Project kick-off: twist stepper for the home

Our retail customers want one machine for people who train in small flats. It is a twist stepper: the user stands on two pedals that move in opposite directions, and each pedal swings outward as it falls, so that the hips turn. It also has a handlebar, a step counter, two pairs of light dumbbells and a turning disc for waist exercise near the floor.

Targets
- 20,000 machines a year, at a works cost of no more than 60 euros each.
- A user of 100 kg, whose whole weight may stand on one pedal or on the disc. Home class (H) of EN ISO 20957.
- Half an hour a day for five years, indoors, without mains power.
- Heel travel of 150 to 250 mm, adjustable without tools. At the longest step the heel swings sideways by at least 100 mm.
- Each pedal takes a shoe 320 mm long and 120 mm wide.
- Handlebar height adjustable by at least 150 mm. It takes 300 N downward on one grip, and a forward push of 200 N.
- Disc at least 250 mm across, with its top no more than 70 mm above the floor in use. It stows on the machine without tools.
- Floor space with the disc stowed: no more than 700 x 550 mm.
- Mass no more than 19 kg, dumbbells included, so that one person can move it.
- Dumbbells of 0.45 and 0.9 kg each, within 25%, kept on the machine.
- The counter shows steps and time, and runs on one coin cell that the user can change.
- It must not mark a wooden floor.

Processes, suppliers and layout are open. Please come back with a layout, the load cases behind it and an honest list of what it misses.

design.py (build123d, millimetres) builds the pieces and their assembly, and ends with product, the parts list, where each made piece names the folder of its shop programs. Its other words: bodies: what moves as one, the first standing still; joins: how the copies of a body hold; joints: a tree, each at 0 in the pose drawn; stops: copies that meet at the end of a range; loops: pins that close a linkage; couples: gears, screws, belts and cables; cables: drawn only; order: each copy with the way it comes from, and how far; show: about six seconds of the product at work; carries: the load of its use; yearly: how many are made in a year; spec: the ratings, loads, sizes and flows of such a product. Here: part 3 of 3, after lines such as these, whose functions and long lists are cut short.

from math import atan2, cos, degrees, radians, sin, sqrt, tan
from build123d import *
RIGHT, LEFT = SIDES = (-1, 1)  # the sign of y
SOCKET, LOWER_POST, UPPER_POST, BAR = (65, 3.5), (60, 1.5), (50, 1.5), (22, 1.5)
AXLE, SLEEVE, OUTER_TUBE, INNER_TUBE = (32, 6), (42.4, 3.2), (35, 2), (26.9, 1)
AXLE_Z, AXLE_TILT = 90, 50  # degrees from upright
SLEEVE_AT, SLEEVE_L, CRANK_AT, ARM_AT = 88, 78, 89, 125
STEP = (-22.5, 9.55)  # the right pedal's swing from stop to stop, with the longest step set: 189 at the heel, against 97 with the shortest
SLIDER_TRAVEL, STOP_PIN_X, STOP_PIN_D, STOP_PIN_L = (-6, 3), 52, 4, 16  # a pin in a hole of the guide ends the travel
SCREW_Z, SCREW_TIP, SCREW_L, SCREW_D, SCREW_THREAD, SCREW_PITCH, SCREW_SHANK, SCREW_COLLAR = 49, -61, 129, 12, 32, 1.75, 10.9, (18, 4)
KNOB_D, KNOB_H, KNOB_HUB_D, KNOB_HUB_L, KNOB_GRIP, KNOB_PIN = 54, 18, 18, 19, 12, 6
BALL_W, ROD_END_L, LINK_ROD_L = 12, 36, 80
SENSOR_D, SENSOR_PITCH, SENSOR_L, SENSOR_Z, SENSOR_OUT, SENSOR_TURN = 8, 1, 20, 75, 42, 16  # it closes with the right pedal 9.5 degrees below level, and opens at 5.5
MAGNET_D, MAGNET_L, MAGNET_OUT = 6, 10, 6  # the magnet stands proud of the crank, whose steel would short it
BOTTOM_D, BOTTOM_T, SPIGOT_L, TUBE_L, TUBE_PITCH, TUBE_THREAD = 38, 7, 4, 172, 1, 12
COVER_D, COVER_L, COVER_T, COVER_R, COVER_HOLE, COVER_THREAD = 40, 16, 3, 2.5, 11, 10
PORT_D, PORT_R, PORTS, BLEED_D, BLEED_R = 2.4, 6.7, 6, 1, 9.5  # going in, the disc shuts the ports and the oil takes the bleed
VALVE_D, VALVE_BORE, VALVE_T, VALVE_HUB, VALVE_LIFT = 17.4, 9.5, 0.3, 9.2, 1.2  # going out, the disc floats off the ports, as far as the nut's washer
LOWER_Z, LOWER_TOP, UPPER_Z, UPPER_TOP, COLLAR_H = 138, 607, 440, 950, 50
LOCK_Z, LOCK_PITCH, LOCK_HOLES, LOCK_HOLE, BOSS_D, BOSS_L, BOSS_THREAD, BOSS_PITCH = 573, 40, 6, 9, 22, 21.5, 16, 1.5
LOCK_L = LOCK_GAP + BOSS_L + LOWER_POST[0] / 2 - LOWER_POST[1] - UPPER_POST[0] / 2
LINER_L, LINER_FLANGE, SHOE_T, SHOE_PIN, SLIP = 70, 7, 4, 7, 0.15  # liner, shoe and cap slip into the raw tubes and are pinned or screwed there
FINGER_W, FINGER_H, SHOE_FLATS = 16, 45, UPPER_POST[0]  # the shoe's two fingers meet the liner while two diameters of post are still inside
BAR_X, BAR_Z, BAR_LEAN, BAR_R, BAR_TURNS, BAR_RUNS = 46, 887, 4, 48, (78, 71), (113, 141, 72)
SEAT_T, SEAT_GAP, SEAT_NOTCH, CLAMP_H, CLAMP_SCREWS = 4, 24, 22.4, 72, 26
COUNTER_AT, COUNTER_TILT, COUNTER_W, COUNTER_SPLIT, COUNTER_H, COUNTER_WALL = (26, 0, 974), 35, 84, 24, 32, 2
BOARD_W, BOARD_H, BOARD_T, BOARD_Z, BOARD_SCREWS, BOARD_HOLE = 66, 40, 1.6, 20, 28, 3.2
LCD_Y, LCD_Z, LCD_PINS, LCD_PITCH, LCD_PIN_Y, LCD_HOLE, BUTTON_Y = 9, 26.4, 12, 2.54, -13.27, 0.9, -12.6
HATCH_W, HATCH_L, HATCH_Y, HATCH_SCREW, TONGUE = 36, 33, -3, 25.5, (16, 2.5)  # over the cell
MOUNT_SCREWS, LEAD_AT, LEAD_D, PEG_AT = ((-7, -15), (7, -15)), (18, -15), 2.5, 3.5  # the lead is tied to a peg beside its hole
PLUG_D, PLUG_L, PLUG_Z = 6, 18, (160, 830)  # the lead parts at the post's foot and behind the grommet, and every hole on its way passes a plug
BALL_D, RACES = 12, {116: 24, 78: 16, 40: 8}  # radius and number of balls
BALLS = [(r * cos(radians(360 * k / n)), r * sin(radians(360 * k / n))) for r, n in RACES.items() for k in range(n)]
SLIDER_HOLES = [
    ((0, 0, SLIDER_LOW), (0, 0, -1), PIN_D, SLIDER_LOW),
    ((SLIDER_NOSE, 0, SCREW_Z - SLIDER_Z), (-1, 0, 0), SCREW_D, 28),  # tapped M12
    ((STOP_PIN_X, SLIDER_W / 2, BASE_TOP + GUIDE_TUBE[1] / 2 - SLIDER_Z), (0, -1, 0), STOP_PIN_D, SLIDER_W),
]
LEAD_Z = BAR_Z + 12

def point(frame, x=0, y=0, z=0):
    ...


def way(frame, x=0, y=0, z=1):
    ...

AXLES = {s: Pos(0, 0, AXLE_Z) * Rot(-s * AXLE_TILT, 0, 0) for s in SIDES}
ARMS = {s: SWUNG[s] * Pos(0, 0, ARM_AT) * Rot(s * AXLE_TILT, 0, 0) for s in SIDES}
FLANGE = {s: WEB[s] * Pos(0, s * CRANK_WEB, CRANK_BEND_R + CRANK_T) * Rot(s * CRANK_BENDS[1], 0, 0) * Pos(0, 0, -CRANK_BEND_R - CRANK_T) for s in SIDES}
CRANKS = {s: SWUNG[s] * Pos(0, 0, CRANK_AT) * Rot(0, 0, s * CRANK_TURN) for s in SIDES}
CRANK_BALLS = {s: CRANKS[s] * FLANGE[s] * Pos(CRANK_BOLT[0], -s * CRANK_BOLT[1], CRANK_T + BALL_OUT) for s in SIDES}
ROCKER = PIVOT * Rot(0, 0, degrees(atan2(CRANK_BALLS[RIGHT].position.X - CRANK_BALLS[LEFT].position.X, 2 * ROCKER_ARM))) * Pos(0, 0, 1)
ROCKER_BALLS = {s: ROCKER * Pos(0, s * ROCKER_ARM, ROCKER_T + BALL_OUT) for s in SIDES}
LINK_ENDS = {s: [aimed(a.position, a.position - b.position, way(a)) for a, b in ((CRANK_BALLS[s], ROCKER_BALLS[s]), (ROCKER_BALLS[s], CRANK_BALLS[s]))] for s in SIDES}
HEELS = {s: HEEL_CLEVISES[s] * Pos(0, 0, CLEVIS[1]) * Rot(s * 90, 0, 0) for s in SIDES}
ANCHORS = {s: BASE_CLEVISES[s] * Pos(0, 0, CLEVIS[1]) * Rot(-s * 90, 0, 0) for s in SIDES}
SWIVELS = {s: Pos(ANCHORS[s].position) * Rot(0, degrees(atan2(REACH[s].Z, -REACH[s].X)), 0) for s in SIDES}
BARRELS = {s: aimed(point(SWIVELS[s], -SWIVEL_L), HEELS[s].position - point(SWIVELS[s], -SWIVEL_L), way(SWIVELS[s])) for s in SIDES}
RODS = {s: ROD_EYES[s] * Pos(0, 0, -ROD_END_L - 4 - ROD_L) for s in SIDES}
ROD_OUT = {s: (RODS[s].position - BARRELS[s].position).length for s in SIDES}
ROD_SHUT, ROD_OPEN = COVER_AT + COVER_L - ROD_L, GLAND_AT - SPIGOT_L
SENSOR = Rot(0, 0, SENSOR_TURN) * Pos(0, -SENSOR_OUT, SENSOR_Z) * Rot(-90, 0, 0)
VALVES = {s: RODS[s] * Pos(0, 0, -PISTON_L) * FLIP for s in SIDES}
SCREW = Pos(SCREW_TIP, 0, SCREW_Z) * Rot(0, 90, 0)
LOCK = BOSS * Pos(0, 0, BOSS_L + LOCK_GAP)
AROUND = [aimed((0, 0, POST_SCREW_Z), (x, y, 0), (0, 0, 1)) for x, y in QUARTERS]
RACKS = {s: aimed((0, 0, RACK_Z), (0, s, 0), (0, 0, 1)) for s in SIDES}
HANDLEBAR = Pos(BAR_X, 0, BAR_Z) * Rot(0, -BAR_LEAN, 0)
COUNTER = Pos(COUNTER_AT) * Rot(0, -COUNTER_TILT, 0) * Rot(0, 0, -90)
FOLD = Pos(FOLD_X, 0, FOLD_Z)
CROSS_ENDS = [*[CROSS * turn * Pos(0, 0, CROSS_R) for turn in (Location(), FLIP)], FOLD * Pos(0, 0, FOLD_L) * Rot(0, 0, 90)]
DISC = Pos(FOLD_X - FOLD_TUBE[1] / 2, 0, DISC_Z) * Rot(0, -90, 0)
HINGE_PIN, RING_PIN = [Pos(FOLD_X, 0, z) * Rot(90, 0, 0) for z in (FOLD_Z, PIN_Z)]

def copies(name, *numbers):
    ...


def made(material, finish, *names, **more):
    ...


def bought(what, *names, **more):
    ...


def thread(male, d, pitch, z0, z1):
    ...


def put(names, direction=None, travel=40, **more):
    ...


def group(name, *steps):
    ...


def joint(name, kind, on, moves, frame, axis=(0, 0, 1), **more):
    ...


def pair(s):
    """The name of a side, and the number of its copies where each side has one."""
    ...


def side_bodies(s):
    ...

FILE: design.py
def side_joins(s):
    side, n = pair(s)
    arm, crank = f"{side.title()} arm-1", f"{side.title()} crank-1"
    seams = [("Axle", "Socket-1"), ("Sleeve", arm), ("Sleeve", crank), ("Cord eye", arm), ("Doubler", arm), ("Clevis", f"Doubler-{n}"),
             *[("Front tube", f"{name}-1") for name in ("Spine", "Socket")], *[("Cross bar", f"{name}-1") for name in ("Fold arm", "Lower disc")], *[(name, f"Cylinder bottom-{n}") for name in ("Fork", "Outer tube")]]
    fits = [("Axle cap", f"Axle-{n}"), ("Bar plug", "Handlebar-1"), ("Grip", "Handlebar-1"), ("Cross plug", f"Cross bar-{n}"), ("Air cushion", f"Inner tube-{n}"),
            ("Anchor bush", f"Swivel-{n}"), ("Fork bush", f"Swivel-{n}")]
    return [
        *[[f"{a}-{n}", b, "weld"] for a, b in seams], [f"Clevis-{n + 2}", f"Front tube-{n}", "weld"], [f"Clamp nut-{n}", "Clamp seat-1", "weld"],
        *[[f"{a}-{n}", b, "press"] for a, b in fits], *[[bush, f"Sleeve-{n}", "press"] for bush in copies("Pivot bush", 2 * n - 1, 2 * n)],
        [f"Foot cap-{n}", f"Front tube-{n}", "press"], [f"Foot cap-{n + 2}", "Rear tube-1", "press"],
        *[[nut, arm, "crimp"] for nut in copies("Tread nut", 2 * n - 1, 2 * n)],  # drawn as sold; setting folds a collar behind the wall
        *[[bearer, arm, "weld"] for bearer in copies("Bearer", 2 * n - 1, 2 * n)],
        *[join for size in ("Small", "Large") for join in ([f"{size} skin-{n}", f"{size} weight-{n}", "overmould"], [f"{size} skin-{n}", f"Rack-{n}", "rests"],
                                                           *[[plug, f"{size} weight-{n}", "press"] for plug in copies(f"{size} plug", 2 * n - 1, 2 * n)])],
    ]


def side_joints(s):
    side, _ = pair(s)
    return [
        joint(f"{side} link", "ball", f"{side} pedal", f"{side} link", LINK_ENDS[s][0]),
        joint(f"{side} swivel", "hinge", "frame", f"{side} swivel", ANCHORS[s]),
        joint(f"{side} fork", "hinge", f"{side} swivel", f"{side} cylinder", BARRELS[s], (0, 1, 0)),
        joint(f"{side} stroke", "slide", f"{side} cylinder", f"{side} rod", BARRELS[s], range=(ROD_SHUT - ROD_OUT[s], ROD_OPEN - ROD_OUT[s])),
        joint(f"{side} valve", "slide", f"{side} rod", f"{side} valve", VALVES[s], range=(0, VALVE_LIFT), holds_by="load"),
    ]


def bolted(k, frame, free):
    """The spacers slide in beside a ball from its free side, then the bolt and its lock nut go in."""
    spacers = [put(copies("Spacer", 2 * k - 1, 2 * k), way(frame, free, 0, 0), 25)] if free else []
    bolt = put(f"Bolt-{k}", way(frame))
    return [*spacers, put(f"Lock nut-{k}", way(frame, 1, 0, 0)), bolt] if free > 0 else [*spacers, bolt, put(f"Lock nut-{k}", -way(frame), 15)]


def side_steps(s):
    side, n = pair(s)
    out, up, along, across, (front, rear) = way(AXLES[s]), way(ARMS[s]), way(BARRELS[s]), way(SWIVELS[s]), LINK_ENDS[s]
    arm, first, second = f"{side.title()} arm", 2 * n - 1, 2 * n
    return [
        group(f"{side} pedal", put(f"Sleeve-{n}"), put(f"{side.title()} crank", -out), put(arm, way(ARMS[s], -1, 0, 0)), put(f"Doubler-{n}", -up), put(f"Clevis-{n}", -up),
              put(f"Cord eye-{n}", up), put(copies("Bearer", first, second), up),
              put(f"Pivot bush-{first}", -out), put(f"Pivot bush-{second}", out), put(f"Stop-{n}", -up), put(f"Stop screw-{n}", -up, 60),
              *[put("Magnet", -way(CRANKS[s] * FLANGE[s]), 10)] * (s == RIGHT),
              put(copies("Tread nut", first, second), up), put(f"Tread-{n}", up), *[put(copies(f"Tread {name}", first, second), up) for name in ("sleeve", "washer", "screw")]),
        group(f"{side} link", put(f"Link rod-{n}"), *[step for k, end, ball in ((first, front, n), (second, rear, n + 2)) for step in (put(f"Jam nut-{k}", way(end)), put([f"Rod end-{k}", f"Rod end ball-{ball}"], way(end)))]),
        group(f"{side} rod", put(f"Piston rod-{n}"), *[put(f"{name}-{n}", -along) for name in ("Piston", "Piston ring", "Valve disc", "Piston washer", "Piston nut")]),
        group(f"{side} guide", put(f"Rod guide-{n}"), put(f"Guide ring-{n}", -along), put(f"Rod seal-{n}", along)),
        group(f"{side} cartridge", put(f"Inner tube-{n}"), put(f"Air cushion-{n}", -along, 150), put(f"@{side} rod", along, 120)),
        group(f"{side} swivel", put(f"Swivel-{n}"), put(f"Anchor bush-{n}", Y), put(f"Fork bush-{n}", across), put(f"Fork sleeve-{n}", across)),
        group(f"{side} cylinder", put(f"Cylinder bottom-{n}"), put(f"Fork-{n}", -along), put(f"Outer tube-{n}", along), put(f"@{side} cartridge", along, 180),
              put(f"@{side} guide", along, 100), put(f"Cylinder cover-{n}", along, 100), put(f"Jam nut-{n + 4}", along), put([f"Rod end-{n + 4}", f"Rod end ball-{n + 4}"], along),
              put(f"@{side} swivel", -along), put(f"Rivet-{n}", across), put(f"Anchor sleeve-{n}", Y)),
        put(f"Shoulder shim-{n}", out, 100), put(f"@{side} pedal", out, 100), put(f"Axle shim-{n}", out), put(f"Circlip-{n}", out), put(f"Axle cap-{n}", out),
        put(f"@{side} link", -X, 40), *bolted(n, CRANK_BALLS[s], 1), *bolted(n + 2, ROCKER_BALLS[s], -1),
        put(f"@{side} cylinder", path=[(-24, 0, -2), (0, 0, -30), (0, 60 * s, 0)]), *bolted(n + 4, HEELS[s], -1), *bolted(n + 6, ANCHORS[s], 0),
        put(copies("Foot cap", n, n + 2), s * Y, 70),
    ]


X, Y, Z = Vector(1, 0, 0), Vector(0, 1, 0), Vector(0, 0, 1)
STEEL, STRONG_STEEL, RED, BLACK, PLASTIC, ZINC = "mild steel S235", "structural steel S355", "#dc3528 paint", "black paint", "black plastic", "zinc steel"
WRAPPED = {"material": "mild steel strip with sintered bronze and PTFE lining", "finish": "tin-plated steel"}
BALL_COPIES = copies("Ball", *range(1, len(BALLS) + 1))
FACE, KNOB_TURNS = way(COUNTER), [-360 * mm / SCREW_PITCH for mm in SLIDER_TRAVEL[::-1]]
LEAD_COIL = [["upper post", (14 * cos(a), 14 * sin(a), PLUG_Z[1] - 60 - 12 * a), (-sin(a), cos(a), -0.7)] for a in range(0, 20, 2)]  # draws the lead up as the post goes down
PLUG_ENDS = [[[body, (0, 0, z + k * PLUG_L), (0, 0, -1)] for k in (1, -1)] for body, z in zip(("frame", "upper post"), PLUG_Z)]  # top and bottom of each pair

product = {
    "name": "Twist stepper with waist disc",
    "yearly": 20000,
    "pieces": {
        **made(STEEL, RED, "Bulkhead", "Guide", "Hinge bracket", "Clevis", "Doubler", "Bearer", "Right arm", "Left arm", "Sleeve", "Cord eye"),
        **made(STEEL, RED, "Socket", "Screw bearing", "Lower post", "Lock boss", "Upper post", "Clamp seat", "Clamp strap", "Handlebar", "Fold arm", "Cross bar"),
        **made(STRONG_STEEL, RED, "Front tube", "Rear tube", "Spine", "Axle", "Right crank", "Left crank"),
        **made("steel DC01", RED, "Lower disc"),
        **made(STRONG_STEEL, BLACK, "Slider", threads=[{"male": False, "d": d, "pitch": SCREW_PITCH, "from": mouth, "to": tuple(Vector(mouth) + Vector(along) * depth)} for mouth, along, d, depth in SLIDER_HOLES[1:2]]),
        **made(STRONG_STEEL, BLACK, "Rocker", "Rocker pin"),
        **made(STEEL, BLACK, "Rocker hub", "Fork", "Cylinder bottom"),
        **made(STEEL, BLACK, "Outer tube", threads=[thread(True, OUTER_TUBE[0], TUBE_PITCH, TUBE_L, TUBE_L - TUBE_THREAD)]),
        **made("free-cutting steel 11SMnPb30", "blackened steel", "Cylinder cover", threads=[thread(False, OUTER_TUBE[0], TUBE_PITCH, 0, COVER_THREAD)]),
        **made(STEEL, "steel", "Inner tube"),
        **made(STEEL, ZINC, "Screw sleeve", "Tread sleeve", "Disc spindle", "Anchor sleeve", "Fork sleeve"),
        **made("hardened shaft steel", "chrome", "Piston rod"),
        **made("sintered steel", "blackened steel", "Spacer", "Swivel", "Piston", "Rod guide"),
        **made("spring steel", "steel", "Valve disc"),
        **made("cold-heading steel C10C", ZINC, "Step screw", threads=[thread(True, SCREW_D, SCREW_PITCH, 0, SCREW_THREAD)]),
        **made("cast iron", "cast iron", "Small weight", "Large weight"),
        **made("PVC", "#f0628c plastic", "Small skin"),
        **made("PVC", "#dc3528 plastic", "Large skin"),
        **made("PVC", PLASTIC, "Post cap"),
        **made("rubber", PLASTIC, "Foot cap", "Axle cap", "Rocker cap"),
        **made("PP", PLASTIC, "Collar", "Ball cage"),
        **made("PA6", PLASTIC, "Pivot bush", "Step knob", "Post liner", "Post shoe"),
        **made("ABS", PLASTIC, "Tread", "Rack", "Counter back", "Counter front", "Hatch", "Upper disc", "Race"),
        **made("PC", "clear", "Lens"),
        **made("rubber", "black rubber", "Stop", "Foot"),
        **made("FR4", "green", "Board"),
        **bought("ISO7380 M8x40", "Bolt", finish=ZINC), **bought("ISO7380 M8x16", "Post screw", "Clamp screw", finish=ZINC), **bought("ISO7380 M6x30", "Tread screw", finish=ZINC),
        **bought("ISO7380 M8x60", "Hinge bolt", finish=ZINC), **bought("ISO7380 M8x40", "Disc bolt", finish=ZINC),
        **bought("ISO7040 M8", "Lock nut", "Hinge nut", "Disc nut"), **bought("ISO7040 M6", "Piston nut"), **bought("ISO7089 M8", "Hinge washer", "Disc washer"), **bought("ISO7089 M6", "Piston washer"),
        **bought("large washer ISO7093 M6, 18 x 1.6", "Tread washer", material="mild steel", finish="blackened steel", grams=2.8),
        **bought("ISO4035 M8", "Jam nut", finish="blackened steel"), **bought(f"ROD M8x{LINK_ROD_L}", "Link rod", finish="blackened steel"),
        **bought("TAPPING 4.8x16", "Stop screw", "Foot screw", finish="blackened steel"), **bought("TAPPING 3.5x9.5", "Rack screw", finish="blackened steel"),
        **bought("TAPPING 2.9x9.5", "Case screw", "Mount screw", "Cap screw", "Hatch screw", finish="blackened steel"),
        **bought("RIVET 6x22", "Rivet"), **bought(f"BALL {BALL_D}", "Ball"), **bought(f"MAGNET {MAGNET_D}x{MAGNET_L}", "Magnet"), **bought("FOOT 38x6", "Hinge foot"), **bought("FOOT 6x5", "Display pad"),
        **bought("ORING 11x2.5", "Friction ring"), **bought("ORING 28x2", "Guide ring"), **bought("ORING 21.5x2", "Piston ring"),
        **bought("hydraulic rod seal 10 x 18 x 5, U-cup", "Rod seal", material="rubber NBR", finish="black rubber", grams=0.8),
        **bought("black female ball eye M8, bore 8, tilts 14 degrees", "Rod end", material="steel", finish="blackened steel", grams=33, threads=[thread(False, 8, 1.25, -ROD_END_L, 16 - ROD_END_L)]),
        **bought("black female ball eye M8, bore 8, tilts 14 degrees", "Rod end ball", material="bearing steel", finish="chrome", grams=10),
        **bought("wrapped composite bush 16 x 18 x 15", "Rocker bush", **WRAPPED, grams=6),
        **bought("wrapped composite bush 12 x 14 x 15", "Anchor bush", **WRAPPED, grams=4.6),
        **bought("wrapped composite bush 10 x 12 x 15", "Fork bush", **WRAPPED, grams=3.9),
        **bought("shaft circlip DIN 471 16 x 1, groove 15.2 x 1.1", "Rocker clip", material="spring steel", finish="blackened steel", grams=0.7, flexible=True),
        **bought("closed-cell NBR foam tube 26 x 29 x 140", "Air cushion", material="foam", finish="black foam", grams=2),
        **bought("black nylon cable tie 2.5 wide, cut flush", "Cable tie", material="PA6", finish=PLASTIC, grams=0.13),
        **bought("shim ring DIN 988 28 x 40 x 1", "Axle shim", material="steel", finish="steel", grams=5),
        **bought("shim ring DIN 988 30 x 42 x 1", "Shoulder shim", material="steel", finish="steel", grams=5),
        **bought("shaft circlip DIN 471 28 x 1.5, groove 26.6 x 1.6", "Circlip", material="spring steel", finish="blackened steel", grams=2.7, flexible=True),
        **bought("slotted spring pin ISO 8752, 4 dia. x 16", "Stop pin", "Knob pin", material="spring steel", finish="blackened steel", grams=1),
        **bought("slotted spring pin ISO 8752, 4 dia. x 50", "Shoe pin", material="spring steel", finish="blackened steel", grams=3),
        **bought("square weld nut DIN 928 M8", "Weld nut", "Clamp nut", material="mild steel", finish="steel", grams=7, threads=[thread(False, 8, 1.25, 0, -6.5)]),
        **bought("blind rivet nut M6, flat head, sheet 0.5-3, steel", "Tread nut", material=ZINC, finish=ZINC, grams=4.3, threads=[thread(False, 6, 1, -7.5, -14)]),
        **bought("rubber grommet for a 12 mm hole, 12 x 8, 1.5 mm panel", "Grommet", material="rubber", finish="black rubber", grams=0.9, flexible=True),
        **bought("curved washer M8 for tube 65", "Curved washer", material="steel", finish=ZINC, grams=3),
        **bought("screw-down pull-pin knob M16x1.5, sprung pin 8, travel 8", "Lock body", material="steel", finish=ZINC, grams=35, threads=[thread(True, BOSS_THREAD, BOSS_PITCH, 0, -LOCK_L)]),
        **bought("screw-down pull-pin knob M16x1.5, sprung pin 8, travel 8", "Lock knob", material="steel pin with a PA6 knob", finish=PLASTIC, grams=55),
        **bought("detent pin 6 x 50 with ring, stainless", "Ring pin", material="stainless steel 304", finish="stainless steel", grams=15),
        **bought("detent pin 6 x 50 with ring, stainless", "Pull ring", material="stainless steel 304", finish="stainless steel", grams=1),
        **bought("tube end plug for tube 40 x 20", "Cross plug", material="polyethylene", finish=PLASTIC, grams=5),
        **bought("tube end plug for round tube 22", "Bar plug", material="polyethylene", finish=PLASTIC, grams=2),
        **bought("foam grip tube 20 x 34 x 390", "Grip", material="foam", finish="#26262a foam", grams=30),
        **bought("reed switch sensor, barrel M8 x 1, 2 mT, with lead", "Reed sensor", material="PA6", finish=PLASTIC, grams=4, threads=[thread(True, SENSOR_D, SENSOR_PITCH, 0, SENSOR_L)]),
        **bought("panel nut M8 x 1, 10 across flats", "Sensor nut", material="brass", finish="nickel", grams=0.6, threads=[thread(False, SENSOR_D, SENSOR_PITCH, 0, 2)]),
        **bought("in-line jack plug and socket 2.5, two poles, moulded on the lead", "Lead plug", "Lead socket", material="PVC", finish=PLASTIC, grams=1),
        **bought("soft flush plug for an 8 mm hole, pink", "Small plug", material="TPE", finish="#f0628c plastic", grams=0.3),
        **bought("soft flush plug for an 8 mm hole, red", "Large plug", material="TPE", finish="#dc3528 plastic", grams=0.3),
        **bought("segment LCD glass 4 digits, 12 pins at 2.54, 45 x 24", "Display", material="glass", finish="grey glass", grams=7),
        **bought("tactile switch 12 x 12 x 12, surface mount, 2.6 N", "Switch body", material="PA6", finish=PLASTIC, grams=1),
        **bought("tactile switch 12 x 12 x 12, surface mount, 2.6 N", "Switch button", material="POM", finish=PLASTIC, grams=0.5),
    },
    "bodies": {
        "frame": [], **side_bodies(RIGHT), **side_bodies(LEFT),
        "slider": ["Slider-1", "Rocker pin-1", "Rocker clip-1", "Stop pin-1"],
        "rocker": ["Rocker-1", "Rocker hub-1", "Rocker bush-1", "Rocker cap-1", *copies("Spacer", 5, 6, 7, 8), *[c for name in ("Rod end ball", "Bolt", "Lock nut") for c in copies(name, 3, 4)]],
        "step screw": ["Step screw-1", "Friction ring-1", "Screw sleeve-1", "Step knob-1", "Knob pin-1"],
        "lock body": ["Lock body-1"],
        "lock knob": ["Lock knob-1"],
        "upper post": [*[f"{name}-1" for name in ("Upper post", "Grommet", "Post shoe", "Shoe pin", "Post cap", "Cap screw", "Clamp seat", "Clamp strap", "Handlebar", "Counter back", "Counter front", "Cable tie", "Board", "Display", "Switch body",
                                                "Lens", "Hatch", "Hatch screw")], "Lead plug-2", "Lead socket-2",
                       *[c for name in ("Clamp screw", "Clamp nut", "Grip", "Bar plug", "Case screw", "Mount screw", "Display pad") for c in copies(name, 1, 2)]],
        "button": ["Switch button-1"],
        "ring pin": ["Ring pin-1", "Pull ring-1"],
        "fold arm": [*[f"{name}-1" for name in ("Fold arm", "Lower disc", "Race", "Disc bolt", "Disc spindle", "Disc washer", "Disc nut")],
                     *copies("Cross bar", 1, 2), *copies("Cross plug", 1, 2, 3), *copies("Foot", 1, 2, 3, 4), *copies("Foot screw", 1, 2, 3, 4)],
        "balls": ["Ball cage-1", *BALL_COPIES],  # each ball rolls in its pocket, and so drives the cage at half the disc's speed
        "disc": ["Upper disc-1"],
    },

    "joins": [
        *[[f"{a}-1", f"{b}-1", kind] for kind, pairs in {
            "weld": [("Spine", "Bulkhead"), ("Hinge bracket", "Bulkhead"), ("Socket", "Bulkhead"), ("Socket", "Spine"),
                     ("Spine", "Rear tube"), ("Guide", "Spine"), ("Screw bearing", "Socket"), ("Rocker pin", "Slider"), ("Rocker hub", "Rocker"),  # MIG; weld nuts by projection
                     ("Lock boss", "Lower post"), ("Clamp seat", "Upper post"), ("Clamp strap", "Handlebar"), ("Lower disc", "Fold arm")],
            "press": [("Rocker bush", "Rocker hub"), ("Rocker cap", "Rocker hub"), ("Knob pin", "Step screw"), ("Stop pin", "Slider"), ("Shoe pin", "Post shoe"), ("Shoe pin", "Upper post")],
            "glue": [("Hinge foot", "Hinge bracket"), ("Magnet", "Right crank"), ("Lens", "Counter front")],
            "solder": [("Display", "Board"), ("Switch body", "Board")],
            "tie": [("Cable tie", "Counter back")],
            "rests": [("Collar", "Socket")],
        }.items() for a, b in pairs],
        ["Axle-1", "Axle-2", "weld"], ["Cross plug-3", "Fold arm-1", "press"], *[[pad, "Board-1", "glue"] for pad in copies("Display pad", 1, 2)],
        *[[nut, "Lower post-1", "weld"] for nut in copies("Weld nut", 1, 2, 3, 4)], *side_joins(RIGHT), *side_joins(LEFT),
    ],

    "joints": [
        joint("step", "hinge", "frame", "right pedal", AXLES[RIGHT] * Pos(0, 0, ARM_AT), range=STEP, after={"step height": KNOB_TURNS[1]}, holds_by="load"),
        joint("left step", "hinge", "frame", "left pedal", AXLES[LEFT] * Pos(0, 0, ARM_AT), (0, 0, -1)),
        joint("step height", "hinge", "frame", "step screw", SCREW, range=KNOB_TURNS, holds_by=["Friction ring-1", "Screw bearing-1"]),
        joint("slider", "slide", "frame", "slider", SCREW, range=SLIDER_TRAVEL),
        joint("rocker", "hinge", "slider", "rocker", ROCKER),
        *side_joints(RIGHT), *side_joints(LEFT),
        joint("clamp", "screw", "frame", "lock body", LOCK, pitch=BOSS_PITCH, range=(0, 360 * LOCK_L / BOSS_PITCH), comes_out=True, holds_by=["Lock body-1", "Upper post-1"]),  # one turn frees the post
        joint("lock", "slide", "lock body", "lock knob", LOCK, range=(0, 8)),
        joint("post", "slide", "frame", "upper post", Pos(0, 0, LOWER_TOP), range=(LOWER_TOP + LINER_FLANGE + CLAMP_H / 2 - BAR_Z, LOWER_TOP - LINER_L - UPPER_Z - FINGER_H), after={"clamp": 360, "lock": 8}, holds_by=["Lock knob-1", "Upper post-1"]),  # it locks at the six holes only
        joint("button", "slide", "upper post", "button", COUNTER * Pos(0, BUTTON_Y, COUNTER_H), (0, 0, -1), range=(0, 0.3)),
        joint("ring pin", "slide", "frame", "ring pin", RING_PIN, range=(0, 60), comes_out=True),  # the pin's sprung ball, which keeps it in, is not drawn
        joint("fold", "hinge", "frame", "fold arm", FOLD, (0, 1, 0), range=(0, 90), after={"ring pin": 60}, holds_by=["Ring pin-1", "Fold arm-1"]),  # at 90 its feet stand on the floor
        joint("twist", "hinge", "fold arm", "disc", DISC),
        joint("balls", "hinge", "fold arm", "balls", DISC),
    ],
    "loops": [{"type": "ball", "between": [f"{pair(s)[0]} {a}", b or f"{pair(s)[0]} pedal"], "at": tuple(at[s].position), "axis": tuple(way(at[s]))}
              for s in SIDES for a, b, at in (("link", "rocker", ROCKER_BALLS), ("rod", None, HEELS))],
    "couples": [{"follows": "slider", "drive": "step height", "ratio": -SCREW_PITCH / 360, "between": ["Slider-1", "Step screw-1"]}],
    "stops": [{"joint": "step", "at": STEP[1], "between": ["Stop-1", "Rear tube-1"]}, {"joint": "step", "at": STEP[0], "between": ["Stop-2", "Rear tube-1"]},
              {"joint": "fold", "at": 0, "between": ["Fold arm-1", "Hinge bracket-1"]}],
    "cables": [{"d": LEAD_D, "finish": "black rubber", "through": through} for through in (
        [["upper post", tuple(point(COUNTER, *LEAD_AT, BOARD_Z)), tuple(-FACE)], ["upper post", tuple(point(COUNTER, *LEAD_AT, -1)), tuple(-FACE)],
         ["upper post", (-22, -30, 944), (-0.3, 0, -1)], ["upper post", (12, -28, 932), (1, 0.4, -0.1)], ["upper post", (29, -6, 924), (0, 0.2, -1)],
         ["upper post", (UPPER_POST[0] / 2, 0, LEAD_Z), (-1, 0, 0)], ["upper post", (0, 0, LEAD_Z - 30), (0, 0, -1)], PLUG_ENDS[1][0]],
        [PLUG_ENDS[1][1], *LEAD_COIL, ["upper post", (7, 0, UPPER_Z + SHOE_PIN), (0, 0, -1)], PLUG_ENDS[0][0]],
        [PLUG_ENDS[0][1], ["frame", (22, 0, AXLE_Z + 15), (0, 0, -1)], ["frame", (22, 0, AXLE_Z - 8), (0, 0, -1)], ["frame", (10, -2, SENSOR_Z - 9), (-1, -0.3, 0)],
         ["frame", tuple(point(SENSOR, z=SENSOR_L)), tuple(-way(SENSOR))]],
    )],
    "order": [
        put("Spine"), put("Bulkhead", X), put("Front tube-1", -Y), put("Front tube-2", Y), put("Rear tube", -X), put("Hinge bracket", X), put(copies("Clevis", 3, 4), -X),
        group("socket", put("Socket"), put("Axle-1", way(AXLES[RIGHT]), 70), put("Axle-2", way(AXLES[LEFT]), 70), put("Screw bearing", X)), put("@socket", Z), put("Guide", Z),
        put("Hinge foot", -Z), put("Reed sensor", -way(SENSOR), 20), put("Sensor nut", -way(SENSOR)), group("slider", put("Slider"), put("Rocker pin", Z)),
        put("Step screw", -X, 180), put("@slider", -X, 70), put("Stop pin", Y), put("Friction ring", X, 34), put("Screw sleeve", X, 34), put("Step knob", path=[(KNOB_GRIP + 1, 0, 0), (0, 0, 60)]), put("Knob pin", Y),
        group("rocker", put("Rocker"), put("Rocker hub", Z), put("Rocker bush", Z)), put("@rocker", Z), put("Rocker clip", Z), put("Rocker cap", Z),
        group("lower post", put("Lower post"), put(copies("Weld nut", 1, 2, 3, 4), -Z, 60), put("Lock boss", -X), put("Collar", -Z, 110),
              *[step for s in SIDES for n in [pair(s)[1]] for step in (put(f"Rack-{n}", s * Y), put(copies("Rack screw", 2 * n - 1, 2 * n), s * Y))]),
        put(["Lead plug-1", "Lead socket-1"], Z, 60), put("@lower post", Z, 60),
        *[put(f"{name}-{k + 1}", way(place), 20) for k, place in enumerate(AROUND) for name in ("Curved washer", "Post screw")],
        *side_steps(RIGHT), *side_steps(LEFT),
        group("board", put("Board"), put(copies("Display pad", 1, 2), FACE), put("Display", FACE), put(["Switch body", "Switch button"], FACE)),
        group("front", put("Counter front"), put("Lens", -FACE)),
        group("counter", put("Post cap"), put("Counter back", FACE), put(copies("Mount screw", 1, 2), FACE), put("Cable tie", FACE), put("@board", FACE), put("@front", FACE), put(copies("Case screw", 1, 2), -FACE, 30),
              put("Hatch", turn={"at": tuple(point(COUNTER, y=HATCH_Y)), "axis": tuple(way(COUNTER, 1, 0, 0)), "angle": -30}, path=[tuple(way(COUNTER, 0, 4, -2)), tuple(way(COUNTER, 0, 10, -20))]), put("Hatch screw", -FACE, 15)),
        group("seat", put("Clamp seat"), put(copies("Clamp nut", 1, 2), -X)),
        group("upper post", put("Upper post"), put("@seat", X), put("Grommet", X, 10), put("Post liner", -Z, 180), put("Post shoe", -Z), put("Shoe pin", Y, 60)),
        put("@upper post", Z, 180), put(["Lock body", "Lock knob"], -X), put(["Lead plug-2", "Lead socket-2"], Z, 150), put("@counter", Z), put("Cap screw", -X),
        group("handlebar", put("Handlebar"), put("Clamp strap", X), put("Grip-1", along="Handlebar-1"), put("Grip-2", along="Handlebar-1"), *[put(f"Bar plug-{pair(s)[1]}", way(HANDLEBAR, 0, -s * 0.857, 0.515)) for s in SIDES]),
        put("@handlebar", X), put(copies("Clamp screw", 1, 2), X),
        group("disc", put("Fold arm"), put("Cross bar-1", -Y), put("Cross bar-2", Y), put("Lower disc", -X), *[put(f"Cross plug-{k + 1}", way(place)) for k, place in enumerate(CROSS_ENDS)], put(copies("Foot", 1, 2, 3, 4), X), put(copies("Foot screw", 1, 2, 3, 4), X),
              put("Disc bolt", X, 50), put("Disc spindle", -X), put("Race", -X), put("Ball cage", -X), put(BALL_COPIES, -X), put("Upper disc", -X), put("Disc washer", -X), put("Disc nut", -X)),
        put("@disc", X), put(copies("Hinge washer", 1, 2), X), put("Hinge bolt", -Y, 70), put("Hinge nut", Y), put(["Ring pin", "Pull ring"], -Y, 60),
        *[step for size in ("Small", "Large") for s in SIDES for n in [pair(s)[1]] for step in (
            group(f"{size} dumbbell {n}", put(f"{size} weight-{n}"), put(f"{size} skin-{n}", X), *[put(f"{size} plug-{2 * n - (k < 0)}", way(RACKS[s], k, 0, 0)) for k in SIDES]),
            put(f"@{size} dumbbell {n}", path=[(0, 4 * s, 8), (0, 40 * s, 0)]))],
    ],
    "show": [
        {"move": {"step height": KNOB_TURNS[1]}, "seconds": 0.6}, {"move": {"step": STEP[1]}, "seconds": 0.4}, {"move": {"step": STEP[0]}, "seconds": 0.9}, {"move": {"step": STEP[1]}, "seconds": 0.9}, {"move": {"step": 0}, "seconds": 0.5},
        {"move": {"ring pin": 60}, "seconds": 0.5}, {"move": {"fold": 90}, "seconds": 1.3}, {"move": {"twist": 120, "balls": 60}, "seconds": 0.8}, {"move": {"twist": -120, "balls": -60}, "seconds": 1},
    ],
    "carries": [{"on": ["Tread-1", "Tread-2"], "newtons": 1000}],
    "spec": {"size": [None, None, 1200], "volts": 3,
             "loads": [{"on": "Handlebar-1", "newtons": 300, "way": [0, 0, -1]}, {"on": "Handlebar-1", "newtons": 200, "way": [1, 0, 0]}, {"in": "Inner tube-1", "bar": 45}],
             "flows": [{"of": "oil", "bar": 45, "in": tuple(point(VALVES[RIGHT], z=30)), "out": tuple(point(RODS[RIGHT], 9, 0, 30)), "open": {"right valve": VALVE_LIFT}, "bore": BLEED_D}],
             "work": [{"drive": "step", "by": "foot", "out": "left step", "travel": 30, "newtons": 60000}]},  # the idle leg, 300 N, is lifted
}
